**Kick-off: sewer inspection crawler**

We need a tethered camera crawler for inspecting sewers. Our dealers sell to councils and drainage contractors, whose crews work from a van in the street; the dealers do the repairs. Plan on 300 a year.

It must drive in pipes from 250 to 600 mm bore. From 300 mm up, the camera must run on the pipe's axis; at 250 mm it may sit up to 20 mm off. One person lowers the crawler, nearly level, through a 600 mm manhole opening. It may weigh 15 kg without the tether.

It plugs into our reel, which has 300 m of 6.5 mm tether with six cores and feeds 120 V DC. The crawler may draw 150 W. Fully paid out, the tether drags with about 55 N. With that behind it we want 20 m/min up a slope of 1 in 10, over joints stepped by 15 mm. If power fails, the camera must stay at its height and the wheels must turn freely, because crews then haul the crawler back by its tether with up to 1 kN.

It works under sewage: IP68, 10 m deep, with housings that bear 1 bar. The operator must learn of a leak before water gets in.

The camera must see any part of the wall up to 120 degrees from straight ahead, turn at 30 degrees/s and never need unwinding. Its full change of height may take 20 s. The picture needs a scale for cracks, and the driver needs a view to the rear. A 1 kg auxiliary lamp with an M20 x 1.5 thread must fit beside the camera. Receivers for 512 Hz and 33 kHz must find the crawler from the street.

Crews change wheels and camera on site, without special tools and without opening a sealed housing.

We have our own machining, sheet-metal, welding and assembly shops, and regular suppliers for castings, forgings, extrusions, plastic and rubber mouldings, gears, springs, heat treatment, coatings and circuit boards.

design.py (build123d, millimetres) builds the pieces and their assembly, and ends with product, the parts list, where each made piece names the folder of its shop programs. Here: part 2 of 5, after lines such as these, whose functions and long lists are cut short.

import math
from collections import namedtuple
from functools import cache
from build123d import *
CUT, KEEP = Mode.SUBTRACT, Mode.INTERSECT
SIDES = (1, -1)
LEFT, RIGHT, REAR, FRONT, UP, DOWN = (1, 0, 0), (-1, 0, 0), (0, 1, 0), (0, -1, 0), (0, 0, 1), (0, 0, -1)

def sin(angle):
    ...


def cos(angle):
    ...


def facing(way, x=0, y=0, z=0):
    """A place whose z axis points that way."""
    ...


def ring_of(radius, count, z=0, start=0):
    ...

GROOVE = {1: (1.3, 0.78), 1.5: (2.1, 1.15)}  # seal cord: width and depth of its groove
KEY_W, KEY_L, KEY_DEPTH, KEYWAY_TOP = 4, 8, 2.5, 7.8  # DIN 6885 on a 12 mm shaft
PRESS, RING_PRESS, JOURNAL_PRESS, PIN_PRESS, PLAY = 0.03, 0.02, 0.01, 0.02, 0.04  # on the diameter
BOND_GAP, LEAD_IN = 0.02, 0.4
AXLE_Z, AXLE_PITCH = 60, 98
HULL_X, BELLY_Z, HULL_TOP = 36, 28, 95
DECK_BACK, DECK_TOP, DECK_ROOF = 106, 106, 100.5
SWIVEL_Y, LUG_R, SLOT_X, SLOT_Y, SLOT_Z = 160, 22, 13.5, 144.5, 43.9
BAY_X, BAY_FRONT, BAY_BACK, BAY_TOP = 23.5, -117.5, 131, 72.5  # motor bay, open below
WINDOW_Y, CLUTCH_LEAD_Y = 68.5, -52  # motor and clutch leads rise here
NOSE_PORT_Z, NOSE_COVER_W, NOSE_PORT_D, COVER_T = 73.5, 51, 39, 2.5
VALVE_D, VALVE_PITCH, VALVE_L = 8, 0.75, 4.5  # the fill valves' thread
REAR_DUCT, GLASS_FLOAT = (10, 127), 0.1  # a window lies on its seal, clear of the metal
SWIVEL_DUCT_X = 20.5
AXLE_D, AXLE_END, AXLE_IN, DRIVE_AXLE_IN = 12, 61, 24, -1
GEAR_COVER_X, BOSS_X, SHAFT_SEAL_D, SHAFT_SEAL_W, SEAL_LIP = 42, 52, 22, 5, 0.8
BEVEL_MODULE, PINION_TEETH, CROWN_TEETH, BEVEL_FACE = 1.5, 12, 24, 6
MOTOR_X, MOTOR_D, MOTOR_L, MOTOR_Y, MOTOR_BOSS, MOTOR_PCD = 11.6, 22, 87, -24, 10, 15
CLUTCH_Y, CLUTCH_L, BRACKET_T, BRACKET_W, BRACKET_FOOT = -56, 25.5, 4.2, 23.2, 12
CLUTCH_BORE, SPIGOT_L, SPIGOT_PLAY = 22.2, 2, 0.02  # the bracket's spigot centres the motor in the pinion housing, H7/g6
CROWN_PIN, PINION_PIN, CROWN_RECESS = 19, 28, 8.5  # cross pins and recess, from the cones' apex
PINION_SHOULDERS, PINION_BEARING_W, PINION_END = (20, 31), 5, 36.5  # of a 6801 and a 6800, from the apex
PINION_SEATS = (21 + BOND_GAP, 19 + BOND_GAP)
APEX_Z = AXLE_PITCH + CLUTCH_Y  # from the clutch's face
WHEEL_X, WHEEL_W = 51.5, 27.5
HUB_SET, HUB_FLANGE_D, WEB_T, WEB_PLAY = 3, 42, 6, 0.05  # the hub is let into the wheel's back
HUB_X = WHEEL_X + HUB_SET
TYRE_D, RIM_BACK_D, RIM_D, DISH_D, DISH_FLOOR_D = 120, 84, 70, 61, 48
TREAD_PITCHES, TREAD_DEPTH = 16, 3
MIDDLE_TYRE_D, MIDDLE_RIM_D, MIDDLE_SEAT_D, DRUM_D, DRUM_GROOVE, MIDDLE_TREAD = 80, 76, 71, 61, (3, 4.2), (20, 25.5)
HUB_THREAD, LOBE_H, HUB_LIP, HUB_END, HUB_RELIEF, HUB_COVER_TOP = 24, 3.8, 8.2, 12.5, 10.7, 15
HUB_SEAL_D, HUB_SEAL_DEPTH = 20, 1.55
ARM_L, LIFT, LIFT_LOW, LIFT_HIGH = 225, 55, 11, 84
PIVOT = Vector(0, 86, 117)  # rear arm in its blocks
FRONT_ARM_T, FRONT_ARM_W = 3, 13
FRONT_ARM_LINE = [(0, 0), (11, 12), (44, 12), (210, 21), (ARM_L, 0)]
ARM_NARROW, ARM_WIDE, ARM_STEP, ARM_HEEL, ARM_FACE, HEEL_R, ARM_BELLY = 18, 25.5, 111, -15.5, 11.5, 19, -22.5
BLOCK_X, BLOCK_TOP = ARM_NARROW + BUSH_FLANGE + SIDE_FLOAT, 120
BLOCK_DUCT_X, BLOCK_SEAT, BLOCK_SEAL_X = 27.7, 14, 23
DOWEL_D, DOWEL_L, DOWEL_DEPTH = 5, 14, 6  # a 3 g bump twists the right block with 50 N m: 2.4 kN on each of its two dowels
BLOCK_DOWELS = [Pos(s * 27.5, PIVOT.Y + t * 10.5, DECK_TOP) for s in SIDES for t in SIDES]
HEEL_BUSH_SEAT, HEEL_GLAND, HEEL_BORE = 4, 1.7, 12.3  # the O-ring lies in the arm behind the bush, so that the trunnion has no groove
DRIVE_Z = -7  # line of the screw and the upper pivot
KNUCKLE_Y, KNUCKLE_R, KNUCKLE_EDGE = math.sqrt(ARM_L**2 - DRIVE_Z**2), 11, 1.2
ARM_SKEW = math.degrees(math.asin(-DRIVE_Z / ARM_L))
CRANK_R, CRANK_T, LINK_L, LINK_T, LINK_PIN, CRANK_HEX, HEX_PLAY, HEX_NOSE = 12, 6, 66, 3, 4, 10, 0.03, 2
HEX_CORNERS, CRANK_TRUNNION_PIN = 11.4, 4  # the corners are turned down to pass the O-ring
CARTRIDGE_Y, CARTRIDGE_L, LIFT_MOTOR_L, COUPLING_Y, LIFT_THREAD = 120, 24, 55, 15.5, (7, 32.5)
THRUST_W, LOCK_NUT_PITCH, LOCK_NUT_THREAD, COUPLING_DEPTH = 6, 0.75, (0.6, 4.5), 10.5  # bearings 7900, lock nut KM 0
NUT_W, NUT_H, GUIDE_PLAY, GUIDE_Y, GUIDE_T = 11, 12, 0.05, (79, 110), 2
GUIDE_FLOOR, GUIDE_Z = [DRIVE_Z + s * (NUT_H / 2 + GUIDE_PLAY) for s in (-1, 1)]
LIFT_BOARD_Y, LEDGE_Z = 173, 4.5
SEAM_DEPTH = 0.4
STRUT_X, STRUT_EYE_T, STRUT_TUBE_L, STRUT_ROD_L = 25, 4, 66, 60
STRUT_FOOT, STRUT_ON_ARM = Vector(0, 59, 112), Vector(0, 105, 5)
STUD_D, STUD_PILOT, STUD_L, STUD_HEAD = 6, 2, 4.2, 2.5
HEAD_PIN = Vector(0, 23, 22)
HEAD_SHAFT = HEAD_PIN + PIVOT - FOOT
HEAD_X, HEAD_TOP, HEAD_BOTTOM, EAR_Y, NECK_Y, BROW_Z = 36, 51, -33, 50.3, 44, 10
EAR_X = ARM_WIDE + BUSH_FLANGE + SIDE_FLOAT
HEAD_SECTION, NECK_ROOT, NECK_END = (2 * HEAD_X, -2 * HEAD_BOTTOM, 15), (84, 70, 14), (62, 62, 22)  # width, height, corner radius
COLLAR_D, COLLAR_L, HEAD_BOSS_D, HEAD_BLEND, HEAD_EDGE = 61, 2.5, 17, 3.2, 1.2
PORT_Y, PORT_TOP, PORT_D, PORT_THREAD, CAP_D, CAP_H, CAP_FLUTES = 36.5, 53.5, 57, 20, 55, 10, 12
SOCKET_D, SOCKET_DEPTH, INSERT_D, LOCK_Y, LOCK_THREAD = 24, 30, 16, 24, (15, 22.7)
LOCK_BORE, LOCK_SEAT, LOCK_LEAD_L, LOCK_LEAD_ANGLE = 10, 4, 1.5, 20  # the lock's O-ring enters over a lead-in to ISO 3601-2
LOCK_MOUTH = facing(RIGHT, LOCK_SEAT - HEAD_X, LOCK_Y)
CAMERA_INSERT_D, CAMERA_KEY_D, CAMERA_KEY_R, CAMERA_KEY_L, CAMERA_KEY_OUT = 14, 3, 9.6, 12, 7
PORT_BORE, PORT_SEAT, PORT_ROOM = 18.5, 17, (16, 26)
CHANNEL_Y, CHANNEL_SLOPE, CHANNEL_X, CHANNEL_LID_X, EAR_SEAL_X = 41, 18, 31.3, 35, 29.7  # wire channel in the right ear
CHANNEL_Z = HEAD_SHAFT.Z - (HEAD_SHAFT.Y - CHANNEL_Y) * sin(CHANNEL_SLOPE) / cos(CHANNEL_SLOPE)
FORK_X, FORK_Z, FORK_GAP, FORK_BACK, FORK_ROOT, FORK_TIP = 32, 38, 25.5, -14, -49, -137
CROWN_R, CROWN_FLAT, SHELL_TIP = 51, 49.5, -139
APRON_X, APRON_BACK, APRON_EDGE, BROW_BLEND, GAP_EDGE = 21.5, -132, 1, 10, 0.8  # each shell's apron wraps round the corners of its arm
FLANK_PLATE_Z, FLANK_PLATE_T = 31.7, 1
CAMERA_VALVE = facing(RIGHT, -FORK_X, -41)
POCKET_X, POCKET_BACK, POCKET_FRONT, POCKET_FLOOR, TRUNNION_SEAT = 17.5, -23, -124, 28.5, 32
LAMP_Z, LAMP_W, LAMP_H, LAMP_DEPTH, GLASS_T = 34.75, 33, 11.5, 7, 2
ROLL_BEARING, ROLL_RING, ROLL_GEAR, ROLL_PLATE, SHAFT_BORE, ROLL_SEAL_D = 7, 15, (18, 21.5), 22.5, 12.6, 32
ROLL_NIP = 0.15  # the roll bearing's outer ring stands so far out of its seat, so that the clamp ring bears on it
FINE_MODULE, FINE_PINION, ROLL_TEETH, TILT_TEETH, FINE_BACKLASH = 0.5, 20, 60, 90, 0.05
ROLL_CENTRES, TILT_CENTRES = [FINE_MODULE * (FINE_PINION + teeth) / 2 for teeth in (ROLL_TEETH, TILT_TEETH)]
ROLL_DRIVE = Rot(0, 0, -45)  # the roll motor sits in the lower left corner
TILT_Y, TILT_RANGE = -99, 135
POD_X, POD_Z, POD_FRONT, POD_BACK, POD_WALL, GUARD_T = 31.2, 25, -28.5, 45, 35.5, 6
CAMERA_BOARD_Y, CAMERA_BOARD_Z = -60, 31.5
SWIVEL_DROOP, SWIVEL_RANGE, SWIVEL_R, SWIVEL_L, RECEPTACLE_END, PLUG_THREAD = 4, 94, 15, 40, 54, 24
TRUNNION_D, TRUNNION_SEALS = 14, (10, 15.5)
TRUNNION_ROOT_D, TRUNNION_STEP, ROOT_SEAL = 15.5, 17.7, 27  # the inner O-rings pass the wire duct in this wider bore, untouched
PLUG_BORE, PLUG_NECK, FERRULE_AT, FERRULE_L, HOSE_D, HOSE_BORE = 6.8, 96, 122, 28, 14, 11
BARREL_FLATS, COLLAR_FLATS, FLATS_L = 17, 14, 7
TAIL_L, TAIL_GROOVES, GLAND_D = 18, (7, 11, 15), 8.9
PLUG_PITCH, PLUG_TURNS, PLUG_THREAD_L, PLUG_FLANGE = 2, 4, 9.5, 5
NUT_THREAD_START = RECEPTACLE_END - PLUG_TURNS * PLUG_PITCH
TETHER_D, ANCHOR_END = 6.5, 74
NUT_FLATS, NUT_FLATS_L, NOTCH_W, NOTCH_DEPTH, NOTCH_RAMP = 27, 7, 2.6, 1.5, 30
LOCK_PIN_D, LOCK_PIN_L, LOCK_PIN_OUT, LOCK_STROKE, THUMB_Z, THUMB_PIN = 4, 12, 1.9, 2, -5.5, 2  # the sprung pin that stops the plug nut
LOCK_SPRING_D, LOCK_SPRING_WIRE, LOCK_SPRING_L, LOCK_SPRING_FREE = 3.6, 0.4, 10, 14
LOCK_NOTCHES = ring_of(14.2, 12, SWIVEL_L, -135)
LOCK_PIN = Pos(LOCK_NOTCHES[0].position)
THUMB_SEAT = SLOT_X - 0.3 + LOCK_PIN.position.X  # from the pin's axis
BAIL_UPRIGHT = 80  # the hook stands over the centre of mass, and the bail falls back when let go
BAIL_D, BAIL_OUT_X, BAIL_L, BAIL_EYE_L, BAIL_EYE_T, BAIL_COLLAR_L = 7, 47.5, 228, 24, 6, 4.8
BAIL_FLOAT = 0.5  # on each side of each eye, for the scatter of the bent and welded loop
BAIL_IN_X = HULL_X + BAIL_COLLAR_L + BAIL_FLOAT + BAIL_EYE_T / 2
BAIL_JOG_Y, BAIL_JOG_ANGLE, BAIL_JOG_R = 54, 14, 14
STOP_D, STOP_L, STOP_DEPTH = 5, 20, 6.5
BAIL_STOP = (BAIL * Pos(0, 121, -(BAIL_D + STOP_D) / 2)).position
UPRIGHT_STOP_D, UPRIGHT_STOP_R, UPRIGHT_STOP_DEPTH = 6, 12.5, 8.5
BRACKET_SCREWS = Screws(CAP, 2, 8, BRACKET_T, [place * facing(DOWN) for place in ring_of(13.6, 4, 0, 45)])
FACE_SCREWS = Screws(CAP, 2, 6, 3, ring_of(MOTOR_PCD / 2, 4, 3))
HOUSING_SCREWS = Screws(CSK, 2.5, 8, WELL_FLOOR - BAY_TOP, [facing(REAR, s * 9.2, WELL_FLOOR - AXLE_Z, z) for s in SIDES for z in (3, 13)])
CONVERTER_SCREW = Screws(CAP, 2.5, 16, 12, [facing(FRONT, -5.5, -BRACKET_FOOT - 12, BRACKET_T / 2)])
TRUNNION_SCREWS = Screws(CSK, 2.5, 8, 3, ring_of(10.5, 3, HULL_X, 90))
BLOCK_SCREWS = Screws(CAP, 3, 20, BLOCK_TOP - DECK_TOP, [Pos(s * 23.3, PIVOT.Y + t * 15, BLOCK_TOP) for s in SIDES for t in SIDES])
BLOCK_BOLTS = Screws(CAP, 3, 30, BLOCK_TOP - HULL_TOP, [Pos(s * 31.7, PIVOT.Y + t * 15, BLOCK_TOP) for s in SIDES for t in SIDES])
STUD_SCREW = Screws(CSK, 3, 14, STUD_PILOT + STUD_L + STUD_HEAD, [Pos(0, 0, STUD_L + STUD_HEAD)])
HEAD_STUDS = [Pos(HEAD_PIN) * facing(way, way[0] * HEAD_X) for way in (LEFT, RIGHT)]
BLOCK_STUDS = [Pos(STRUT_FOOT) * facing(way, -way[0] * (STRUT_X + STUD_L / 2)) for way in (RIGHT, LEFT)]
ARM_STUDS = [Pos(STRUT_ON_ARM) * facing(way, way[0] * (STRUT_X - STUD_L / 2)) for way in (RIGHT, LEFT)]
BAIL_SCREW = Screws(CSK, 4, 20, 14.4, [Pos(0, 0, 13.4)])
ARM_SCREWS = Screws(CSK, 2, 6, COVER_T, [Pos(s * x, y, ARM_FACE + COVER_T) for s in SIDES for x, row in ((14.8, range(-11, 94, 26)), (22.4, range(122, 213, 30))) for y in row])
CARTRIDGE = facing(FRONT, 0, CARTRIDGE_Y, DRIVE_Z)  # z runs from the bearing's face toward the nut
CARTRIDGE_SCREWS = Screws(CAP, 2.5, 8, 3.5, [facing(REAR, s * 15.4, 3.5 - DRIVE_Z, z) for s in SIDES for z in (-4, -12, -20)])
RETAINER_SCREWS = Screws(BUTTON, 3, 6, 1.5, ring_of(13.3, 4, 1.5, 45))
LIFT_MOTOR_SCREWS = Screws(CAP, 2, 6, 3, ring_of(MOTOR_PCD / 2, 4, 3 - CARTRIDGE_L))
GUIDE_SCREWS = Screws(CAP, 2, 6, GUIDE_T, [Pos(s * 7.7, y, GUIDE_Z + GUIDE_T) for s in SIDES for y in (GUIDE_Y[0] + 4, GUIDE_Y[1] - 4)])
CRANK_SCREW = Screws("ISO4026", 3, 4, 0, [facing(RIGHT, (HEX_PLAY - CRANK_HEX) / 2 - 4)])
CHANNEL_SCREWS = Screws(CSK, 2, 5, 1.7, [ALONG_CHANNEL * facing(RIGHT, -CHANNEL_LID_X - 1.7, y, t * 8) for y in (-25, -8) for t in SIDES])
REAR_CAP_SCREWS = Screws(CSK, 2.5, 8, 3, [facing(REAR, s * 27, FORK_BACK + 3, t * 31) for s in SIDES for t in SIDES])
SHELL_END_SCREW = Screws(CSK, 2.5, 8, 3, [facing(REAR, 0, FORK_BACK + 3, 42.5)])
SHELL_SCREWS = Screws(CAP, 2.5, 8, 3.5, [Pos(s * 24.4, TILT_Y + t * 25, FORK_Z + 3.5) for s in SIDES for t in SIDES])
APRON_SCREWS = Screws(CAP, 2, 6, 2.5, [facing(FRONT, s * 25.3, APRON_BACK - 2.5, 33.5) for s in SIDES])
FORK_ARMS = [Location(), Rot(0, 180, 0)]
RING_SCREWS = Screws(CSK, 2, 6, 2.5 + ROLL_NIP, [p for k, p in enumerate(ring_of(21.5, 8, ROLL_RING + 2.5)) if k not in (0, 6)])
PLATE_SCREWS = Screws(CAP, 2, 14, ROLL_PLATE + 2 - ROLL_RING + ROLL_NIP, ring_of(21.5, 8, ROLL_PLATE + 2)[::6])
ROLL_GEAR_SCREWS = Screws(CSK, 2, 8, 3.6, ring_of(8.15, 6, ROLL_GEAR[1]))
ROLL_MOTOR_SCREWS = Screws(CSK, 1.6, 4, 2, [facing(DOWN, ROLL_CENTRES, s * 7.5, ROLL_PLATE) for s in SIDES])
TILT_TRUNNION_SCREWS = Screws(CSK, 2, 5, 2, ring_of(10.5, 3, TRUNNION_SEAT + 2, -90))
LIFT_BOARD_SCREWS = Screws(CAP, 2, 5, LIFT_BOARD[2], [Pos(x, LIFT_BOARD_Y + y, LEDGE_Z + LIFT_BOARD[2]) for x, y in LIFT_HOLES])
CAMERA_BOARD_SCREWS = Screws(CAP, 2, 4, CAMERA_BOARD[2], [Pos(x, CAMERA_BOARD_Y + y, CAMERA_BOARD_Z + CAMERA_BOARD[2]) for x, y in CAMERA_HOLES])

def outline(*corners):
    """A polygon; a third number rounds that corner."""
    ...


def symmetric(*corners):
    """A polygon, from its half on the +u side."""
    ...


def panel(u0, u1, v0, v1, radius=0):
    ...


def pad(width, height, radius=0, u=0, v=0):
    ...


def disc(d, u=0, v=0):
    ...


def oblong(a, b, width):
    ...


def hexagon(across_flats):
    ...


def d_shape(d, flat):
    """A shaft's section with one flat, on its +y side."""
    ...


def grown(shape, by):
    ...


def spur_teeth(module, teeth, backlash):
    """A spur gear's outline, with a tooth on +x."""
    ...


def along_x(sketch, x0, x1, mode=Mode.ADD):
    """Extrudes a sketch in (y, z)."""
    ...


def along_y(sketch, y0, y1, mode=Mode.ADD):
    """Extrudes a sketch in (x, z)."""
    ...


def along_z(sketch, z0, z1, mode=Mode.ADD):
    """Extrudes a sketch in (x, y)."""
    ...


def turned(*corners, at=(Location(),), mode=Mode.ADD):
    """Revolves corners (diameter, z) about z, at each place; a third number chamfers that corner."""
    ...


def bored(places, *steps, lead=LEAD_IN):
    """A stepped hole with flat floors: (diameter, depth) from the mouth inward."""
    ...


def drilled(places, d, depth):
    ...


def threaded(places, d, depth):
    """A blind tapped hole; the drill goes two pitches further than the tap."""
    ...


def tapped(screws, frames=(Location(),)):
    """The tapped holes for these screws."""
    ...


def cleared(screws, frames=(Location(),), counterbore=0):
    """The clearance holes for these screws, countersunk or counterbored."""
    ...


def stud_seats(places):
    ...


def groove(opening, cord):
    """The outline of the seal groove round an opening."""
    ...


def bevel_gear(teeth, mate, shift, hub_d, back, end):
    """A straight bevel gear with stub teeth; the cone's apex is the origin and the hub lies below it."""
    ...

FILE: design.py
def make_bevel_wheel():
    with BuildPart() as gear:
        bevel_gear(CROWN_TEETH, PINION_TEETH, -0.2, 20, 13, 24)
        along_z(disc(22), 0, -CROWN_RECESS, CUT)
        bored([facing(DOWN, z=-24)], (AXLE_D, 24))
        along_x(disc(4, 0, -CROWN_PIN), -11, 11, CUT)
    return gear.part


def make_bevel_pinion():
    """Its shank runs in two ball bearings, so that the clutch's shaft carries torque only."""
    (front, rear), big, small = PINION_SHOULDERS, 12 + JOURNAL_PRESS, 10 + JOURNAL_PRESS
    with BuildPart() as gear:
        bevel_gear(PINION_TEETH, CROWN_TEETH, 0.2, 14.8, 19, front)
        turned((0, -front), (big, -front), (big, -rear), (small, -rear), (small, -PINION_END, 0.4), (0, -PINION_END))
        bored([facing(DOWN, z=-PINION_END)], (6, PINION_END))
        along_y(disc(2.5, 0, -PINION_PIN), -7, 7, CUT)
    return gear.part


HALF_TOOTH = Rot(0, 0, 180 / PINION_TEETH)


def make_pinion_housing():
    """It lies against the bay's roof and wall, and holds the pinion's bearings, the clutch and the motor's bracket in line."""
    back, length, half, top = CLUTCH_Y - MOTOR_Y + BRACKET_T, APEX_Z - PINION_SHOULDERS[0], BAY_X - MOTOR_X, BAY_TOP - AXLE_Z
    with BuildPart() as housing:
        along_z(symmetric((half, -half, 1.5), (half, top)), back, length)
        bored([Pos(0, 0, length)], (PINION_SEATS[0], PINION_BEARING_W))
        bored([Pos(0, 0, length - PINION_BEARING_W)], (PINION_SEATS[1], length - PINION_BEARING_W - FACE_SCREWS.grip), lead=0.3)
        bored([facing(DOWN, z=back)], (CLUTCH_BORE, -back), lead=0.3)
        bored([facing(DOWN)], (MOTOR_BOSS, FACE_SCREWS.grip))
        along_y(disc(4, 3, APEX_Z - PINION_PIN), -13, 0, CUT)  # way for the cross pin
        along_y(oblong((0, back), (0, CLUTCH_Y - CLUTCH_LEAD_Y), 6), 0, top, CUT)  # way for the clutch's leads
        cleared(FACE_SCREWS)
        tapped(HOUSING_SCREWS)
        tapped(BRACKET_SCREWS, [Pos(0, 0, CLUTCH_Y - MOTOR_Y)])
    return housing.part


def make_motor_bracket():
    """A flange on the pinion housing's back; it stands clear of the hull."""
    with BuildPart() as bracket:
        along_z(symmetric((BRACKET_W / 2, -BRACKET_FOOT, 1.5), (BRACKET_W / 2, BRACKET_W / 2, 1.5)), 0, BRACKET_T)
        along_z(disc(CLUTCH_BORE - SPIGOT_PLAY), BRACKET_T, BRACKET_T + SPIGOT_L)
        bored([facing(DOWN)], (MOTOR_BOSS, BRACKET_T + SPIGOT_L))
        cleared(FACE_SCREWS, counterbore=4)
        cleared(BRACKET_SCREWS)
        tapped(CONVERTER_SCREW)
    return bracket.part


# ---- Wheels
def lobes(play=0):
    """Three driving lobes"""
    return outline(*[((27 + 2 * play) * cos(a), (27 + 2 * play) * sin(a), 7.5 + play) for a in (0, 120, 240)])


def make_hub():
    with BuildPart() as hub:
        turned((0, -2), (HUB_FLANGE_D, -2, 0.4), (HUB_FLANGE_D, 0), (HUB_THREAD - 1.6, 0), (HUB_THREAD - 1.6, 5.8), (HUB_THREAD, 5.8), (HUB_THREAD, HUB_END, 0.7), (0, HUB_END))
        along_z(lobes(), 0, LOBE_H)
        bored([facing(DOWN, z=-2)], (AXLE_D, AXLE_END - HUB_X + 2), (5.5, 13))
        bored([Pos(0, 0, HUB_END)], (HUB_SEAL_D, HUB_SEAL_DEPTH), (16, HUB_END - HUB_LIP), lead=0)
        along_z(oblong((0, 0), (KEYWAY_TOP, 0), KEY_W), -2, AXLE_END - HUB_X, CUT)  # a blind keyway is milled, so its top is round
    return hub.part


def make_hub_cover():
    """Turned with a coin, it tightens on the hub's end and not on the wheel, whose rocking so cannot undo it"""
    rim = WEB_T + WEB_PLAY
    with BuildPart() as cover:
        turned((0, HUB_COVER_TOP), (34, HUB_COVER_TOP, 4), (34, rim, 0.4), (HUB_THREAD, rim), (HUB_THREAD, HUB_RELIEF), (HUB_THREAD + 0.4, HUB_RELIEF), (HUB_THREAD + 0.4, HUB_END), (0, HUB_END))
        along_z(oblong((-7, 0), (7, 0), 2.2), HUB_COVER_TOP - 1.5, HUB_COVER_TOP, CUT)
    return cover.part


def wheel_centre():
    bored([facing(DOWN)], (HUB_FLANGE_D + 1, HUB_SET), (HUB_THREAD + 0.3, HUB_SET + WEB_T))
    along_z(lobes(0.08), HUB_SET, HUB_SET + LOBE_H + 0.3, CUT)


def make_end_rim():
    with BuildPart() as rim:
        turned((0, 0), (RIM_BACK_D, 0), (RIM_BACK_D, 3), (RIM_D, WHEEL_W - 3), (RIM_D, WHEEL_W, 0.5), (DISH_D, WHEEL_W, 0.6), (DISH_FLOOR_D, HUB_SET + WEB_T, 1.5), (0, HUB_SET + WEB_T))
        wheel_centre()
    return rim.part


def make_middle_rim():
    with BuildPart() as rim:
        inner, outer = MIDDLE_TREAD
        turned((0, 0), (DRUM_D, 0, 1.5), (DRUM_D, inner), (MIDDLE_SEAT_D, inner), (MIDDLE_SEAT_D, outer), (MIDDLE_RIM_D, outer), (MIDDLE_RIM_D, WHEEL_W, 0.5),
               (DISH_D + 4, WHEEL_W, 0.6), (DISH_FLOOR_D, HUB_SET + WEB_T, 1.5), (0, HUB_SET + WEB_T))
        along_z(disc(DRUM_D + 1) - disc(DRUM_D - 1.6), *DRUM_GROOVE, CUT)
        wheel_centre()
    return rim.part


TYRE_PARTING = 3


def tyre_section(sunk):
    """The crown tapers outward to suit the pipe wall; sunk gives the floor of the tread."""
    r = TYRE_D / 2 - sunk
    with BuildSketch(Plane.XZ) as section:
        with BuildLine():
            Polyline((43 - sunk, WHEEL_W - 0.8 - sunk / 3), (RIM_D / 2, WHEEL_W - 0.6), (RIM_D / 2, WHEEL_W - 3), (RIM_BACK_D / 2, 3), (RIM_BACK_D / 2, 0), (r - 3 + sunk / 2, 0), (r, TYRE_PARTING), (r - 0.2, 9))
            TangentArc((r - 0.2, 9), (43 - sunk, WHEEL_W - 0.8 - sunk / 3), tangent=(-0.1, 1))
        make_face()
    return section.sketch


def make_end_tyre():
    step = 360 / TREAD_PITCHES
    # Tread blocks as (radius, part of a pitch): a wishbone that opens toward the shoulder, a diamond between two wishbones, and a shoulder block. An oval stud stands in each wishbone.
    wishbone = [(61, 0.19), (59.2, 0.19), (52.5, 0.43), (44, 0.43), (44, 0.27), (51, 0.25), (56.5, 0)]
    diamond = [(61, 0.17), (59, 0.17), (54.5, 0)]
    shoulder = [(42, 0.12), (45, 0.12), (46.5, 0)]
    with BuildPart() as tyre:
        with BuildSketch() as tread:
            for half, phase in ((wishbone, 0), (diamond, 0.5), (shoulder, 0)):
                block = half + [(r, -a) for r, a in reversed(half[:-1])]
                with PolarLocations(0, TREAD_PITCHES):
                    Polygon(*[(r * cos((phase + a) * step), r * sin((phase + a) * step)) for r, a in block], align=None)
            with PolarLocations(50.5, TREAD_PITCHES):
                SlotOverall(5.5, 4.5)
        along_z(tread.sketch, 0, WHEEL_W)
        revolve(tyre_section(0), Axis.Z, mode=KEEP)
        revolve(tyre_section(TREAD_DEPTH), Axis.Z)
    return tyre.part


def make_middle_tyre():
    with BuildPart() as tyre:
        inner, outer = MIDDLE_TREAD
        turned((MIDDLE_SEAT_D, inner), (MIDDLE_TYRE_D, inner, 1.3), (MIDDLE_TYRE_D, outer, 1.3), (MIDDLE_SEAT_D, outer))
    return tyre.part


# ---- Swivel, plug and bail
def make_swivel():
    with BuildPart() as swivel:
        along_x(disc(2 * SWIVEL_R) + panel(-SWIVEL_R, SWIVEL_R, 0, SWIVEL_L + 5), 0.5 - SLOT_X, SLOT_X - 0.5)
        chamfer(swivel.faces().filter_by(Axis.X).edges(), 3)
        along_z(pad(40, 40), SWIVEL_L, SWIVEL_L + 5, CUT)
        relief = RECEPTACLE_END - PLUG_THREAD_L
        turned((0, SWIVEL_L), (21, SWIVEL_L), (21, relief), (PLUG_THREAD, relief), (PLUG_THREAD, RECEPTACLE_END, 1.3), (0, RECEPTACLE_END))
        bored([facing(way, way[0] * (SLOT_X - 0.5)) for way in (LEFT, RIGHT)], (TRUNNION_D, SLOT_X), lead=0.8)
        bored([Pos(0, 0, RECEPTACLE_END)], (INSERT_D, 14), (8, RECEPTACLE_END), lead=0.8)
        bored([LOCK_PIN], (LOCK_PIN_D, LOCK_PIN_L + LOCK_SPRING_L), lead=0)
        x, y, z = LOCK_PIN.position + (0, 0, THUMB_Z)
        along_x(oblong((y, z - LOCK_STROKE + 0.1), (y, z - 0.1), THUMB_PIN + PIN_PRESS + 0.2), -SLOT_X, x, CUT)  # the slot's ends stop the thumb stud
    return swivel.part


def make_plug_lock_pin():
    with BuildPart() as pin:
        turned((0, -LOCK_PIN_L), (LOCK_PIN_D - 2 * PLAY, -LOCK_PIN_L, 0.3), (LOCK_PIN_D - 2 * PLAY, 0), (NOTCH_W - 0.2, 0), (NOTCH_W - 0.2, LOCK_PIN_OUT, 0.4), (0, LOCK_PIN_OUT))
        along_x(disc(THUMB_PIN, 0, THUMB_Z), -LOCK_PIN_D, LOCK_PIN_D, CUT)
    return pin.part


def make_thumb_stud():
    """It slides the lock pin back, so that the plug nut can be undone"""
    with BuildPart() as stud:
        turned((0, -1.5), (THUMB_PIN + PIN_PRESS, -1.5, 0.3), (THUMB_PIN + PIN_PRESS, THUMB_SEAT), (6, THUMB_SEAT), (6, THUMB_SEAT + 3, 0.5), (0, THUMB_SEAT + 3))
    return stud.part


def make_lock_spring():
    with BuildPart() as spring:
        along_z(disc(LOCK_SPRING_D) - disc(LOCK_SPRING_D - 2 * LOCK_SPRING_WIRE), 0, LOCK_SPRING_L)
    return spring.part


def make_swivel_trunnion():
    """Hollow, with a window in line with the hull's duct: a rod from behind pushes the wires through into the motor bay"""
    with BuildPart() as trunnion:
        d, root, step = TRUNNION_D - PLAY, TRUNNION_ROOT_D - PLAY, SWIVEL_DUCT_X + 3.5
        turned((0, 6), (d, 6, 0.6), (d, step), (root, step, 0.5), (root, HULL_X - 3), (28, HULL_X - 3), (28, HULL_X, 0.3), (0, HULL_X))
        for z in TRUNNION_SEALS:
            o_ring_groove(TRUNNION_D, z, 1.5)
        o_ring_groove(TRUNNION_ROOT_D, ROOT_SEAL, 1.5)
        drilled([facing(DOWN, z=6)], 8, 17.5)
        along_y(disc(6, 0, SWIVEL_DUCT_X), 0, -TRUNNION_D, CUT)
        along_y(disc(4, 0, SWIVEL_DUCT_X), 0, TRUNNION_D, CUT)
        cleared(TRUNNION_SCREWS)
    return trunnion.part


def o_ring_groove(bore, z, cord):
    width, depth = GROOVE[cord]
    along_z(disc(bore + 1) - disc(bore - 2 * depth), z - width / 2, z + width / 2, CUT)


GLAND_END = ANCHOR_END + 2 * GROOVE[1.5][0]


def make_plug_barrel():
    """Behind the anchor two O-rings seal on the tether's jacket; the hose is crimped into the grooves of the tail"""
    with BuildPart() as barrel:
        z, d = RECEPTACLE_END, INSERT_D - PLAY
        turned((PLUG_BORE, GLAND_END), (GLAND_D, GLAND_END), (GLAND_D, ANCHOR_END, 0.3), (11, ANCHOR_END), (11, z - 6), (d, z - 6, 0.5), (d, z), (21.6, z), (21.6, z + PLUG_FLANGE), (19, z + PLUG_FLANGE),
               (19, PLUG_NECK), (13, PLUG_NECK + 8), (13, FERRULE_AT - FLATS_L), (16, FERRULE_AT - FLATS_L, 0.8), (16, FERRULE_AT, 0.8),
               (HOSE_BORE, FERRULE_AT, 0.5), (HOSE_BORE, FERRULE_AT + TAIL_L, 0.8), (PLUG_BORE, FERRULE_AT + TAIL_L))
        o_ring_groove(INSERT_D, z - 3, 1.5)
        for across, start in ((BARREL_FLATS, PLUG_NECK - FLATS_L), (COLLAR_FLATS, FERRULE_AT - FLATS_L)):
            along_z(disc(2 * across) - hexagon(across), start, FERRULE_AT, CUT)
        for at in TAIL_GROOVES:
            along_z(disc(HOSE_D) - disc(HOSE_BORE - 0.8), FERRULE_AT + at - 1.1, FERRULE_AT + at + 1.1, CUT)
    return barrel.part


def make_tether_anchor():
    """The tether's aramid is spread in the cone and potted in epoxy, so that its pull goes to the barrel and not to the contacts"""
    with BuildPart() as anchor:
        mouth = RECEPTACLE_END + 4
        turned((9.4, mouth), (11 - PLAY, mouth), (11 - PLAY, ANCHOR_END, 0.4), (TETHER_D, ANCHOR_END), (TETHER_D, ANCHOR_END - 4), (9.4, mouth + 5))
    return anchor.part


def make_plug_nut():
    with BuildPart() as nut:
        z, rim, free = RECEPTACLE_END, SWIVEL_L + 0.5, PLUG_THREAD + 0.4
        start, collar = NUT_THREAD_START, z + PLUG_FLANGE
        turned((PLUG_THREAD, start), (free, start), (free, rim), (29, rim, 0.5), (29, z + 10, 2.5), (19.3, z + 10), (19.3, collar), (free, collar), (free, z + 1), (PLUG_THREAD, z + 1))
        along_z(disc(40) - hexagon(NUT_FLATS), z + 10 - NUT_FLATS_L, z + 10, CUT)
        # Ratchet notches: the lock pin rides up the ramps as the nut is tightened, and meets the square flanks if it turns back
        ramp = NOTCH_DEPTH * cos(NOTCH_RAMP) / sin(NOTCH_RAMP)
        tooth = outline((-NOTCH_W / 2, 0), (NOTCH_W / 2 + ramp, 0), (NOTCH_W / 2, NOTCH_DEPTH), (-NOTCH_W / 2, NOTCH_DEPTH))
        notch = extrude(Plane.YZ * tooth, 3.5, both=True, mode=Mode.PRIVATE)
        add([place * Pos(0, 0, rim - SWIVEL_L) * notch for place in LOCK_NOTCHES], mode=CUT)
    return nut.part


def make_bail():
    run = (BAIL_OUT_X - BAIL_IN_X) * cos(BAIL_JOG_ANGLE) / sin(BAIL_JOG_ANGLE)
    with BuildPart() as bail:
        with BuildLine() as path:
            for s in SIDES:
                FilletPolyline((s * BAIL_IN_X, BAIL_EYE_L), (s * BAIL_IN_X, BAIL_JOG_Y), (s * BAIL_OUT_X, BAIL_JOG_Y + run), (s * BAIL_OUT_X, BAIL_L - BAIL_OUT_X), radius=BAIL_JOG_R)
            ThreePointArc((BAIL_OUT_X, BAIL_L - BAIL_OUT_X), (0, BAIL_L), (-BAIL_OUT_X, BAIL_L - BAIL_OUT_X))
        sweep(Plane.XZ.offset(-BAIL_EYE_L) * disc(BAIL_D, BAIL_IN_X), path.wire())
    return bail.part


def make_bail_eye():
    with BuildPart() as eye:
        along_z(disc(18) + symmetric((9 * cos(12), 9 * sin(12)), (4, BAIL_EYE_L)), 0, BAIL_EYE_T)
        heel = outline((UPRIGHT_STOP_D / 2, 0), (13, 0), (7.5, UPRIGHT_STOP_R + 2, 2), (UPRIGHT_STOP_D / 2, UPRIGHT_STOP_R + 2, 1))
        along_z(Rot(0, 0, 180 - BAIL_UPRIGHT) * heel, 0, BAIL_EYE_T)  # it meets the upright stop
        along_z(disc(9.3), 0, BAIL_EYE_T, CUT)
    return eye.part


def make_bail_collar():
    with BuildPart() as collar:
        turned((9, 0), (17, 0, 0.4), (17, BAIL_COLLAR_L, 1), (9, BAIL_COLLAR_L, 0.4))
    return collar.part


def make_bail_stud():
    with BuildPart() as stud:
        head = BAIL_COLLAR_L + BAIL_EYE_T + 2 * BAIL_FLOAT
        turned((0, -0.9), (7 - PLAY, -0.9, 0.3), (7 - PLAY, 0), (9 - PLAY, 0), (9 - PLAY, head), (14, head), (14, 13.4, 1), (0, 13.4))
        cleared(BAIL_SCREW)
    return stud.part


# ---- Elevator
def pivot_block(side):
    way = (side, 0, 0)
    along_x(panel(PIVOT.Y - 19, PIVOT.Y + 19, DECK_TOP, BLOCK_TOP) + disc(21.6, PIVOT.Y, PIVOT.Z), side * BLOCK_X, side * HULL_X)
    lug = outline((STRUT_FOOT.Y - 6, DECK_TOP), (PIVOT.Y - 19, DECK_TOP), (PIVOT.Y - 19, BLOCK_TOP), (STRUT_FOOT.Y - 6, BLOCK_TOP, 8))
    along_x(lug, side * (STRUT_X + STUD_L / 2), side * HULL_X)
    bored([BLOCK_STUDS[way == RIGHT]], (STUD_D, STUD_PILOT), (STUD_SCREW.d, 10), lead=0.3)
    drilled([Pos(BAIL_STOP) * facing(way, side * HULL_X)], STOP_D, STOP_DEPTH)
    drilled([place * facing(DOWN) for place in BLOCK_DOWELS], DOWEL_D + PIN_PRESS, DOWEL_L - DOWEL_DEPTH + 1)
    cleared(BLOCK_SCREWS)
    cleared(BLOCK_BOLTS)


def make_left_pivot_block():
    with BuildPart() as block:
        pivot_block(1)
        bored([Pos(PIVOT) * facing(RIGHT, BLOCK_X)], (12, BLOCK_SEAT))
        bored([facing(DOWN, BLOCK_DUCT_X, PIVOT.Y, DECK_TOP)], (8, GROOVE[1][1]), (5, PIVOT.Z - DECK_TOP), lead=0)  # wires rise here
    return block.part


def make_right_pivot_block():
    with BuildPart() as block:
        pivot_block(-1)
        bored([Pos(PIVOT) * facing(LEFT, -BLOCK_X)], (12, BLOCK_SEAT + 0.3))
        along_z(disc(CRANK_TRUNNION_PIN, -BLOCK_DUCT_X, PIVOT.Y), DECK_TOP, 2 * PIVOT.Z - DECK_TOP, CUT)  # a cross pin takes the crank's torque, and can be driven out
    return block.part


def make_wire_trunnion():
    """Pressed into its block behind an O-ring; the wires leave by a window, which a grommet lines"""
    with BuildPart() as trunnion:
        end = BLOCK_X + BLOCK_SEAT
        turned((8, 10, 0.4), (12 - PLAY, 10, 0.4), (12 - PLAY, BLOCK_X), (12 + PRESS, BLOCK_X + 0.3), (12 + PRESS, end, 0.4), (8, end, 0.4))
        o_ring_groove(12, BLOCK_SEAL_X, 1)
        along_x(disc(5, 0, BLOCK_DUCT_X), 0, 7, CUT)
    return trunnion.part


def make_crank_trunnion():
    """It slides into its block with retaining compound, clear of the floor, so that a drift lines up the holes for the coiled pin.
    Its tapered hexagon finds the crank and slides in by hand; the crank's set screw then takes up the play"""
    with BuildPart() as trunnion:
        tip, end, seat = -CRANK_T / 2 - HEX_NOSE, BLOCK_X + BLOCK_SEAT, 12 - BOND_GAP
        turned((0, tip), (HEX_CORNERS, tip, HEX_NOSE), (HEX_CORNERS, CRANK_T / 2), (12 - PLAY, CRANK_T / 2 + 1.5), (12 - PLAY, BLOCK_X), (seat, BLOCK_X + 0.3), (seat, end, 0.5), (0, end))
        along_z(disc(14) - Rot(0, 0, CRANK_CLOCK + 30) * hexagon(CRANK_HEX - HEX_PLAY), tip, CRANK_T / 2, CUT)
        along_x(disc(CRANK_TRUNNION_PIN, 0, BLOCK_DUCT_X), -7, 7, CUT)
    return trunnion.part


CRANK_CLOCK = 180 + (LIFT_LOW + LIFT_HIGH) / 2 + ARM_SKEW  # the crank stands square to the arm at half lift


def make_crank():
    with BuildPart() as crank:
        flank = math.degrees(math.acos(5 / CRANK_R))
        web = outline(*[(x + r * cos(flank), s * r * sin(flank)) for x, r, s in ((0, 9, 1), (0, 9, -1), (CRANK_R, 4, -1), (CRANK_R, 4, 1))])
        along_z(disc(18) + web + disc(8, CRANK_R), -CRANK_T / 2, CRANK_T / 2)
        along_z(Rot(0, 0, 30) * hexagon(CRANK_HEX) + disc(LINK_PIN + PLAY, CRANK_R), -CRANK_T, CRANK_T, CUT)
        along_x(disc(CRANK_SCREW.d), -10, 0, CUT)
    return crank.part


def make_lift_link():
    with BuildPart() as link:
        along_z(panel(-3, 3, 0, LINK_L) + disc(8) + disc(8, 0, LINK_L), -LINK_T / 2, LINK_T / 2)
        along_z(disc(LINK_PIN - PIN_PRESS) + disc(LINK_PIN - PIN_PRESS, 0, LINK_L), -LINK_T, LINK_T, CUT)
    return link.part


def make_lift_nut():
    with BuildPart() as nut:
        along_y(pad(NUT_W, NUT_H), 6, 38)
        along_x(outline((-4.5, -NUT_H / 2, 4), (6, -NUT_H / 2), (6, NUT_H / 2), (-4.5, NUT_H / 2, 4)), -CRANK_T / 2, CRANK_T / 2)
        along_x(disc(LINK_PIN + PLAY), -CRANK_T, CRANK_T, CUT)
        threaded([facing(REAR, 0, 38)], 8, 24.5)
    return nut.part


def make_nut_guide():
    """It closes the greased slot in which the nut slides, and takes the links' side force off the screw"""
    with BuildPart() as guide:
        along_z(panel(-9.8, 9.8, *GUIDE_Y, 2), GUIDE_Z, GUIDE_Z + GUIDE_T)
        cleared(GUIDE_SCREWS)
    return guide.part

def make_lift_screw():
    """M8 x 1.25 in bronze locks itself. A lock nut clamps the two bearings back to back against its head."""
    (relief, nose), tip, end, journal = LOCK_NUT_THREAD, LIFT_THREAD[1], -COUPLING_Y - 3, 10 + JOURNAL_PRESS
    with BuildPart() as screw:
        turned((0, tip), (8, tip, 0.8), (8, nose), (journal, nose, 0.5), (journal, relief), (8.8, relief), (8.8, -0.9), (journal, -0.9), (journal, -2 * THRUST_W), (13, -2 * THRUST_W), (13, end, 0.4), (0, end))
        drilled([facing(DOWN, z=end)], 4, COUPLING_DEPTH)
        along_y(disc(3, 0, -COUPLING_Y), 0, 7, CUT)
    return screw.part


def make_lift_cartridge():
    with BuildPart() as block:
        along_z(symmetric((13, -12.8), (13, -DRIVE_Z), (17.8, -DRIVE_Z), (17.8, 3.5 - DRIVE_Z), (13, 3.5 - DRIVE_Z), (13, 12.6)), -CARTRIDGE_L, 0)
        bored([Location()], (22, 2 * THRUST_W), (19.6, CARTRIDGE_L - LIFT_MOTOR_SCREWS.grip), (MOTOR_BOSS, CARTRIDGE_L))  # two bearings 7900
        along_y(disc(5, 0, -COUPLING_Y), 0, 13, CUT)  # way to the set screw
        cleared(LIFT_MOTOR_SCREWS)
        cleared(CARTRIDGE_SCREWS)
        tapped(RETAINER_SCREWS)
    return block.part


def make_bearing_plate():
    """It takes the screw's pull near the top of the lift, where the struts outweigh the camera"""
    with BuildPart() as plate:
        along_z(pad(25, 25, 3) - disc(19), 0, RETAINER_SCREWS.grip)
        cleared(RETAINER_SCREWS)
    return plate.part


ARM_ROOM = symmetric((10, -11.6, 4.2), (10, ARM_STEP + 4.5, 3), (18, ARM_STEP + 4.5, 4.2), (18, 214, 4.2))
NECK_SLOPE = 41  # of the crown above the upper pivot
KNUCKLE_SEAL_D, WAIST_D = 12.3, 9.2  # the head shaft's O-rings lie in the arm's faces, and its windows pass them on a waist


def make_rear_arm():
    with BuildPart() as arm:
        with BuildSketch() as side:
            with BuildLine():
                heel = (ARM_HEEL, -math.sqrt(HEEL_R**2 - ARM_HEEL**2))
                crown = (KNUCKLE_Y + KNUCKLE_R * cos(NECK_SLOPE), DRIVE_Z + KNUCKLE_R * sin(NECK_SLOPE))
                chin = (KNUCKLE_Y + KNUCKLE_R * sin(12), DRIVE_Z - KNUCKLE_R * cos(12))
                Polyline(crown, (crown[0] - (ARM_FACE - crown[1]) * sin(NECK_SLOPE) / cos(NECK_SLOPE), ARM_FACE), (ARM_HEEL, ARM_FACE), heel)
                RadiusArc(heel, (0, -HEEL_R), -HEEL_R)
                Polyline((0, -HEEL_R), (ARM_STEP - 20, -HEEL_R), (ARM_STEP, ARM_BELLY), (205, ARM_BELLY), chin)
                ThreePointArc(chin, (KNUCKLE_Y + KNUCKLE_R, DRIVE_Z), crown)
            make_face()
        along_x(side.sketch, -ARM_WIDE, ARM_WIDE)
        for s in SIDES:  # the struts lie beside the narrow lower half
            along_x(panel(-30, ARM_STEP, -30, 30) - panel(STRUT_ON_ARM.Y - 6, ARM_STEP + 20, STRUT_ON_ARM.Z - 6, 30, 6), s * ARM_NARROW, s * ARM_WIDE, CUT)
            along_x(panel(-30, ARM_STEP, -30, 30), s * (STRUT_X - STUD_L / 2), s * ARM_WIDE, CUT)
        fillet([e for e in arm.edges().filter_by(Axis.X) if (e.center() - Vector(e.center().X, ARM_STEP, STRUT_ON_ARM.Z - 6)).length < 0.1], 3.2)
        flanks = arm.edges().group_by(Axis.X)
        chamfer([e for e in flanks[0] + flanks[-1] if e.center().Y > ARM_STEP + 1 and e.center().Z < ARM_FACE - 1], KNUCKLE_EDGE)  # it leads the head's bushes on
        # Room for crank, links, nut, motor and board
        along_z(ARM_ROOM, LEDGE_Z, ARM_FACE, CUT)
        along_z(panel(-18, 18, ARM_STEP + 4.5, 150, 4.2), 0, ARM_FACE, CUT)
        for y0, y1, floor in ((0, 130, GUIDE_Z), (-11.6, GUIDE_Y[0], GUIDE_FLOOR), (-10, 62, -14.2), (-8.3, 62, -15.3), (-6, 62, -16.5)):
            along_z(panel(-10, 10, y0, y1, 4.2), floor, ARM_FACE, CUT)
        along_z(panel(-NUT_W / 2 - 0.1, NUT_W / 2 + 0.1, 70, 130), GUIDE_FLOOR, ARM_FACE, CUT)
        along_z(panel(-13.2, 13.2, ARM_STEP + 4.5, 203, 4.2), -20, ARM_FACE, CUT)
        along_z(panel(-13.2, 13.2, 190, 214, 4.2), -13.1, ARM_FACE, CUT)
        bored([facing(way, way[0] * ARM_WIDE, KNUCKLE_Y, DRIVE_Z) for way in (LEFT, RIGHT)], (KNUCKLE_SEAL_D, GROOVE[1.5][0]), (10, ARM_WIDE), lead=0.3)
        duct = [facing(REAR, 0, KNUCKLE_Y + KNUCKLE_R, DRIVE_Z)]
        bored(duct, (6, KNUCKLE_R), (5, 24), lead=0)
        stud_seats(ARM_STUDS)
        tapped(ARM_SCREWS)
        tapped(CARTRIDGE_SCREWS, [CARTRIDGE])
        tapped(GUIDE_SCREWS)
        tapped(LIFT_BOARD_SCREWS)
        bored([facing(way, way[0] * ARM_NARROW) for way in (LEFT, RIGHT)], (14, HEEL_BUSH_SEAT + HEEL_GLAND), (HEEL_BORE, 9))
    return arm.part


def make_arm_cover():
    with BuildPart() as cover:
        along_z(symmetric((ARM_NARROW, ARM_HEEL, 2), (ARM_NARROW, ARM_STEP, 3.2), (ARM_WIDE, ARM_STEP, 2), (ARM_WIDE, 221, 2)), ARM_FACE, ARM_FACE + COVER_T)
        along_z(groove(ARM_ROOM, 1), ARM_FACE, ARM_FACE + GROOVE[1][1], CUT)
        along_z(pad(2 * ARM_WIDE, 1.1, v=ARM_STEP + 5), ARM_FACE + COVER_T - SEAM_DEPTH, ARM_FACE + COVER_T, CUT)
        cleared(ARM_SCREWS)
    return cover.part


def make_front_arm():
    with BuildPart() as arm:
        for a, b in zip(FRONT_ARM_LINE, FRONT_ARM_LINE[1:]):
            along_z(oblong(a, b, FRONT_ARM_W), 0, FRONT_ARM_T)
        along_z(disc(8) + disc(8, ARM_L), 0, FRONT_ARM_T, CUT)
    return arm.part


def make_pivot_stud():
    with BuildPart() as stud:
        turned((0, -STUD_PILOT), (STUD_D - PLAY, -STUD_PILOT, 0.3), (STUD_D - PLAY, STUD_L), (11, STUD_L), (11, STUD_L + STUD_HEAD, 1.5), (0, STUD_L + STUD_HEAD))
        cleared(STUD_SCREW)
    return stud.part


WAIST_L = 10


def make_head_shaft():
    """Fixed in the rear arm. The wires come in by its right end, and a rod through the set screw's hole pushes them out of its window"""
    with BuildPart() as shaft:
        half = [(WAIST_D, WAIST_L / 2 - 1.5), (10 - PLAY, WAIST_L / 2), (10 - PLAY, CHANNEL_X, 0.6), (0, CHANNEL_X)]
        turned(*[(d, -z, *edge) for d, z, *edge in reversed(half)], *half)
        drilled([Pos(0, 0, CHANNEL_X)], 6.5, CHANNEL_X + 4)
        along_y(disc(5), 0, -6, CUT)
        along_y(disc(3), 0, 6, CUT)
    return shaft.part


CHANNEL = oblong((CHANNEL_Y, CHANNEL_Z), (HEAD_SHAFT.Y, HEAD_SHAFT.Z), 7)
CHANNEL_LID = panel(34.2, 74.2, CHANNEL_Z - 11, HEAD_SHAFT.Z + 10, 3.2)


@cache
def channel_mouth():
    with BuildSketch() as mouth:
        add(CHANNEL + disc(12, HEAD_SHAFT.Y, HEAD_SHAFT.Z))
        fillet([v for v in mouth.vertices() if CHANNEL_Y + 3 < v.X < HEAD_SHAFT.Y], 5)
    return mouth.sketch


def make_head_block():
    with BuildPart() as head:
        # Neck, brow and pivot bosses blend into each other between flat flanks
        loft([Plane.XZ.offset(-NECK_Y) * pad(*NECK_ROOT), Plane.XZ.offset(-COLLAR_L) * pad(*NECK_END)], ruled=True)
        with BuildSketch(Plane.XY.offset(BROW_Z), mode=Mode.PRIVATE) as plan:
            add(panel(-HEAD_X - 1, HEAD_X + 1, 0, NECK_Y - 4) & disc(88, 0, 50))
            fillet(plan.vertices().group_by(Axis.Y)[0], 14)
        brow = extrude(plan.sketch, HEAD_TOP - BROW_Z, mode=Mode.PRIVATE)
        brow = brow.chamfer(HEAD_EDGE, None, brow.faces().sort_by(Axis.Z)[-1].edges())
        boss = extrude(Plane.YZ * disc(HEAD_BOSS_D, HEAD_PIN.Y, HEAD_PIN.Z), HEAD_X + 12, both=True, mode=Mode.PRIVATE)
        for feature in (brow, boss):
            before = head.part
            add(feature)
            fillet([e for e in new_edges(before, feature, combined=head.part) if e.center().Y < NECK_Y - 4.5], HEAD_BLEND)
        along_z(panel(-HEAD_X, HEAD_X, PORT_Y, 82), HEAD_BOTTOM, HEAD_TOP)
        along_y(symmetric((HEAD_X, HEAD_BOTTOM, HEAD_SECTION[2]), (HEAD_X, HEAD_TOP - HEAD_EDGE), (HEAD_X - HEAD_EDGE, HEAD_TOP)), 0, 82, KEEP)
        along_y(disc(COLLAR_D), 0, COLLAR_L)
        along_z(disc(PORT_D, 0, PORT_Y), HEAD_TOP, PORT_TOP)
        along_x(outline((-1, HEAD_BOTTOM - 1), (51, HEAD_BOTTOM - 1), (80.5, -2.5), (73, HEAD_TOP + 4), (-1, HEAD_TOP + 4)), -HEAD_X - 1, HEAD_X + 1, KEEP)
        along_z(panel(-EAR_X, EAR_X, EAR_Y, 90), HEAD_BOTTOM, PORT_TOP, CUT)
        # Camera socket and its lock
        bored([facing(FRONT)], (SOCKET_D, SOCKET_DEPTH), (CAMERA_INSERT_D, SOCKET_DEPTH + 6), (12, 47), lead=1)
        drilled([facing(FRONT, 0, SOCKET_DEPTH, -CAMERA_KEY_R)], CAMERA_KEY_D - PIN_PRESS, CAMERA_KEY_L - CAMERA_KEY_OUT + 0.6)
        bored([facing(RIGHT, -HEAD_X, LOCK_Y)], (20.4, LOCK_SEAT), (LOCK_BORE, 11), (8, HEAD_X - 8), lead=0)
        flare = 2 * LOCK_LEAD_L * sin(LOCK_LEAD_ANGLE) / cos(LOCK_LEAD_ANGLE)
        turned((0, 0), (LOCK_BORE + flare, 0), (LOCK_BORE, -LOCK_LEAD_L), (0, -LOCK_LEAD_L), at=[LOCK_MOUTH], mode=CUT)
        # Accessory port, M20 x 1.5, shut below by its potted socket
        bored([Pos(0, PORT_Y, PORT_TOP)], (24, GROOVE[1.5][1]), (PORT_THREAD, 11), (PORT_BORE, PORT_SEAT), PORT_ROOM, lead=0)
        along_z(disc(8, 0, CHANNEL_Y), 0, 40, CUT)
        # Pivots, and the wire channel in the right ear
        stud_seats(HEAD_STUDS)
        bored([Pos(HEAD_SHAFT) * facing(RIGHT, -HEAD_X)], (12, HEAD_X + 33), lead=0)
        along_x(CHANNEL_LID + Pos(10, 0) * CHANNEL_LID, -HEAD_X, -CHANNEL_LID_X, CUT)
        along_x(CHANNEL, -HEAD_X, -CHANNEL_X, CUT)
        along_x(disc(5, CHANNEL_Y, CHANNEL_Z), -HEAD_X, -3, CUT)
        tapped(CHANNEL_SCREWS)
        drilled([facing(LEFT, HEAD_X, 71, 25)], 2.5, 3)
    return head.part


def make_channel_lid():
    with BuildPart() as lid:
        along_x(grown(CHANNEL_LID, -0.15), -CHANNEL_LID_X, -CHANNEL_LID_X - CHANNEL_SCREWS.grip)
        along_x(groove(channel_mouth(), 1), -CHANNEL_LID_X, -CHANNEL_LID_X - GROOVE[1][1], CUT)
        cleared(CHANNEL_SCREWS)
    return lid.part


def make_seal_sleeve():
    """Under the channel lid, it keeps the ear's O-ring on the shaft; the wires leave by its notch"""
    with BuildPart() as sleeve:
        along_z(disc(11.9) - disc(10.1), EAR_SEAL_X + 0.9, CHANNEL_LID_X)
        along_z(panel(-2.5, 2.5, -7, 0), CHANNEL_X + 0.3, CHANNEL_LID_X, CUT)
    return sleeve.part


def make_port_cap():
    with BuildPart() as cap:
        turned((0, -10), (PORT_THREAD, -10, 1), (PORT_THREAD, -3), (17.6, -3), (17.6, 0), (CAP_D, 0, 0.5), (CAP_D, CAP_H, 2), (0, CAP_H))
        along_z(oblong((-8, 0), (8, 0), 2.2), CAP_H - 2, CAP_H, CUT)
        bored(ring_of(CAP_D / 2 + 2.4, CAP_FLUTES, CAP_H), (6.4, CAP_H), lead=0)  # finger flutes
    return cap.part


def make_camera_lock():
    start, end = LOCK_THREAD
    with BuildPart() as lock:
        turned((0, 9), (5 - PLAY, 9, 0.6), (5 - PLAY, start), (8, start, 0.8), (8, end), (6.2, end), (6.2, 25.2), (LOCK_BORE - PLAY, 25.2, 0.5),
               (LOCK_BORE - PLAY, HEAD_X - LOCK_SEAT), (20, HEAD_X - LOCK_SEAT), (20, HEAD_X, 0.8), (0, HEAD_X))
        o_ring_groove(LOCK_BORE, 28.5, 1)
        along_z(oblong((-7, 0), (7, 0), 2.2), HEAD_X - 2, HEAD_X, CUT)
    return lock.part


# ---- Camera
FORK_ROOM = pad(54, 2 * FORK_GAP, 10)
FORK_POCKET = panel(-POCKET_X, POCKET_X, POCKET_FRONT, POCKET_BACK, 5)
FORK_PLAN = symmetric((FORK_X, SHELL_TIP, 9), (FORK_X, FORK_BACK))
FLANK_PLATE = pad(28, 9, 2.1)
POD_ROOM_W = 54.4
POD_MOUTH, WINDOW_GROOVE = pad(POD_ROOM_W, 40.4, 11), GROOVE[1.5][1] - GLASS_FLOAT


def crown_section(less=0):
    return disc(2 * (CROWN_R - less)) & pad(2 * FORK_X, 2 * (CROWN_FLAT - less))


def barrel_section(half_width):
    with BuildSketch() as section:
        with BuildLine():
            for s in SIDES:
                ThreePointArc((s * (half_width - 2.2), -POD_Z), (s * half_width, 0), (s * (half_width - 2.2), POD_Z))
                Line((half_width - 2.2, s * POD_Z), (2.2 - half_width, s * POD_Z))
        make_face()
    return section.sketch


def make_camera_shaft():
    with BuildPart() as shaft:
        d, end = SOCKET_D - PLAY, ROLL_GEAR[0] - 0.1
        turned((SHAFT_BORE, -SOCKET_DEPTH, 0.3), (d, -SOCKET_DEPTH, 0.8), (d, 0.5), (22, 0.5), (22, ROLL_BEARING, 0.4), (20, ROLL_BEARING), (20, end, 0.3), (SHAFT_BORE, end))
        o_ring_groove(SOCKET_D, -6, 1.5)
        bored([facing(RIGHT, -SOCKET_D / 2, 0, -LOCK_Y)], (5, 3.6), lead=0)
        # Keyway with a flared mouth: the socket's key is in it before the contacts meet
        half, tip = CAMERA_KEY_D / 2 + PLAY, -SOCKET_DEPTH
        along_y(symmetric((half + 1.5, tip), (half, tip + 2.5), (half, tip + CAMERA_KEY_OUT + 2, 1.5)), -SOCKET_D, CAMERA_KEY_D / 2 + 0.2 - CAMERA_KEY_R, CUT)
        tapped(ROLL_GEAR_SCREWS, [ROLL_DRIVE])
    return shaft.part


def make_rear_cap():
    mouth = ROLL_RING - ROLL_NIP
    with BuildPart() as cap:
        along_y(crown_section(1.5), FORK_BACK, FORK_BACK + 3)
        turned((0, 1), (62, 1, 2), (62, 11), (50, 11), (50, mouth), (0, mouth), at=[facing(FRONT)])
        bored([facing(FRONT, y=-mouth)], (36, mouth - ROLL_BEARING))  # crossed roller bearing
        bored([facing(FRONT, y=-ROLL_BEARING)], (ROLL_SEAL_D, ROLL_BEARING - 1 - SEAL_LIP), (23, ROLL_BEARING))  # pressure seal, behind a lip
        along_y(groove(FORK_ROOM, 1), FORK_BACK, FORK_BACK + GROOVE[1][1], CUT)
        cleared(REAR_CAP_SCREWS)
        cleared(SHELL_END_SCREW, FORK_ARMS)
        tapped(RING_SCREWS, [facing(FRONT)])
        tapped(PLATE_SCREWS, [facing(FRONT)])
    return cap.part


def make_clamp_ring():
    with BuildPart() as ring:
        turned((30, ROLL_RING), (49.5, ROLL_RING), (49.5, ROLL_RING + 2.5, 0.3), (30, ROLL_RING + 2.5, 0.3))
        cleared(RING_SCREWS)
        cleared(PLATE_SCREWS)
    return ring.part


def make_roll_gear():
    with BuildPart() as gear:
        along_z(spur_teeth(FINE_MODULE, ROLL_TEETH, FINE_BACKLASH), *ROLL_GEAR)
        along_z(disc(25), ROLL_RING, ROLL_GEAR[0])
        bored([facing(DOWN, z=ROLL_RING)], (20 + PLAY, ROLL_GEAR[0] - ROLL_RING), (10, 8), lead=0.3)
        cleared(ROLL_GEAR_SCREWS)
    return gear.part


def make_camera_pinion():
    with BuildPart() as gear:
        along_z(spur_teeth(FINE_MODULE, FINE_PINION, FINE_BACKLASH), 2.4, 5)
        along_z(d_shape(3, 2.5), 0, 6, CUT)
    return gear.part


def make_roll_motor_plate():
    """It carries the roll motor and takes the slip ring's rotor round."""
    with BuildPart() as plate:
        along_z(outline((-6, -7, 4), (15, -21.5, 4), (27, -6, 4), (27, 6, 4), (15, 21.5, 4), (-6, 7, 4)), ROLL_PLATE, ROLL_PLATE + 2)
        along_z(disc(7.1) + disc(6, ROLL_CENTRES), ROLL_PLATE, ROLL_PLATE + 2, CUT)
        cleared(PLATE_SCREWS, [ROLL_DRIVE.inverse()])
        cleared(ROLL_MOTOR_SCREWS)
    return plate.part


def make_fork():
    with BuildPart() as fork:
        along_z(symmetric((APRON_X - 0.2, FORK_TIP, 2.2), (APRON_X - 0.2, APRON_BACK), (FORK_X, APRON_BACK), (FORK_X, FORK_BACK)) & FORK_PLAN, -FORK_Z, FORK_Z)
        along_x(panel(FORK_TIP - 10, FORK_ROOT, -FORK_GAP, FORK_GAP, 4.2), -FORK_X, FORK_X, CUT)
        flanks = fork.edges().group_by(Axis.X)
        chamfer([e for e in flanks[0] + flanks[-1] if abs(e.center().Z) < FORK_GAP + 1 and e.center().Y < FORK_ROOT + 1], GAP_EDGE)
        along_y(FORK_ROOM, FORK_BACK, FORK_ROOT + 2.5, CUT)
        for s in SIDES:  # both arms are alike
            along_z(panel(-19, 19, FORK_TIP, FORK_TIP + 8), s * FORK_Z, s * 42.5)
            along_y(pad(LAMP_W + 1.6, LAMP_H + 1.6, 2.1, v=s * LAMP_Z), FORK_TIP, FORK_TIP + GLASS_T, CUT)
            along_y(pad(LAMP_W - 1, LAMP_H - 1, 2.1, v=s * LAMP_Z), FORK_TIP, FORK_TIP + LAMP_DEPTH, CUT)
            along_y(disc(4, 0, s * LAMP_Z), FORK_TIP, POCKET_FRONT + 1, CUT)
            along_z(FORK_POCKET, s * TRUNNION_SEAT, s * FORK_Z, CUT)
            along_z(panel(-POCKET_X, POCKET_X, -85, POCKET_BACK, 5), s * CAMERA_BOARD_Z, s * FORK_Z, CUT)
            along_z(panel(-11, 11, -85, POCKET_BACK, 4.2), s * POCKET_FLOOR, s * FORK_Z, CUT)
            along_z(panel(-15, 15, -34.5, POCKET_BACK - 1, 4.2), s * FORK_GAP, s * FORK_Z, CUT)
        for s in SIDES:
            along_x(Pos(TILT_Y, FLANK_PLATE_Z) * FLANK_PLATE, s * (FORK_X - FLANK_PLATE_T), s * FORK_X, CUT)
        arms = [arm * Pos(0, TILT_Y, 0) for arm in FORK_ARMS]
        bored([arm * Pos(0, 0, TRUNNION_SEAT) for arm in arms], (15, TRUNNION_SEAT - FORK_GAP), lead=0.6)
        bored([CAMERA_VALVE], (VALVE_D, VALVE_L + 1), lead=0)
        tapped(TILT_TRUNNION_SCREWS, arms)
        tapped(SHELL_SCREWS, FORK_ARMS)
        tapped(APRON_SCREWS, FORK_ARMS)
        tapped(REAR_CAP_SCREWS)
        tapped(CAMERA_BOARD_SCREWS)
    return fork.part


def make_fork_shell():
    with BuildPart() as shell:
        along_y(crown_section() & panel(-40, 40, FORK_Z, 60), SHELL_TIP - 12, FORK_BACK)
        along_x(outline((SHELL_TIP - 12, 35.5), (SHELL_TIP + 12, 50.5), (SHELL_TIP - 12, 50.5)), -FORK_X, FORK_X, CUT)
        brow = shell.faces().sort_by_distance((0, SHELL_TIP, 43))[0]
        fillet([e for e in brow.edges() if e.center().Z > FORK_Z + 2], BROW_BLEND)
        along_z(panel(-FORK_X, FORK_X, SHELL_TIP, APRON_BACK), FORK_GAP + 0.5, FORK_Z)  # apron round the lamp
        along_z(FORK_PLAN, 0, 60, KEEP)
        chamfer([e for e in shell.edges().group_by(Axis.Z)[0] if e.center().Y < APRON_BACK - 1], APRON_EDGE)
        along_z(panel(-APRON_X, APRON_X, FORK_TIP - 0.1, FORK_TIP + 8.4, 2.1), FORK_GAP, 42.7, CUT)
        along_y(pad(LAMP_W, LAMP_H, 1.6, v=LAMP_Z), SHELL_TIP, FORK_TIP, CUT)
        along_z(FORK_POCKET, FORK_Z, 45.5, CUT)
        along_z(groove(FORK_POCKET, 1), FORK_Z, FORK_Z + GROOVE[1][1], CUT)
        for s in SIDES:  # two fine flutes run along the crown
            along_z(pad(1.1, 160, u=s * 8.5, v=-75), CROWN_FLAT - 0.4, 60, CUT)
        cleared(SHELL_SCREWS, counterbore=6)
        cleared(APRON_SCREWS, counterbore=6)
        tapped(SHELL_END_SCREW)
    return shell.part


def make_flank_plate():
    with BuildPart() as plate:
        along_z(grown(FLANK_PLATE, -0.15) - oblong((-4, 0), (4, 0), 3.5), 0, FLANK_PLATE_T)
    return plate.part


TILT_O_RING_Z = 29
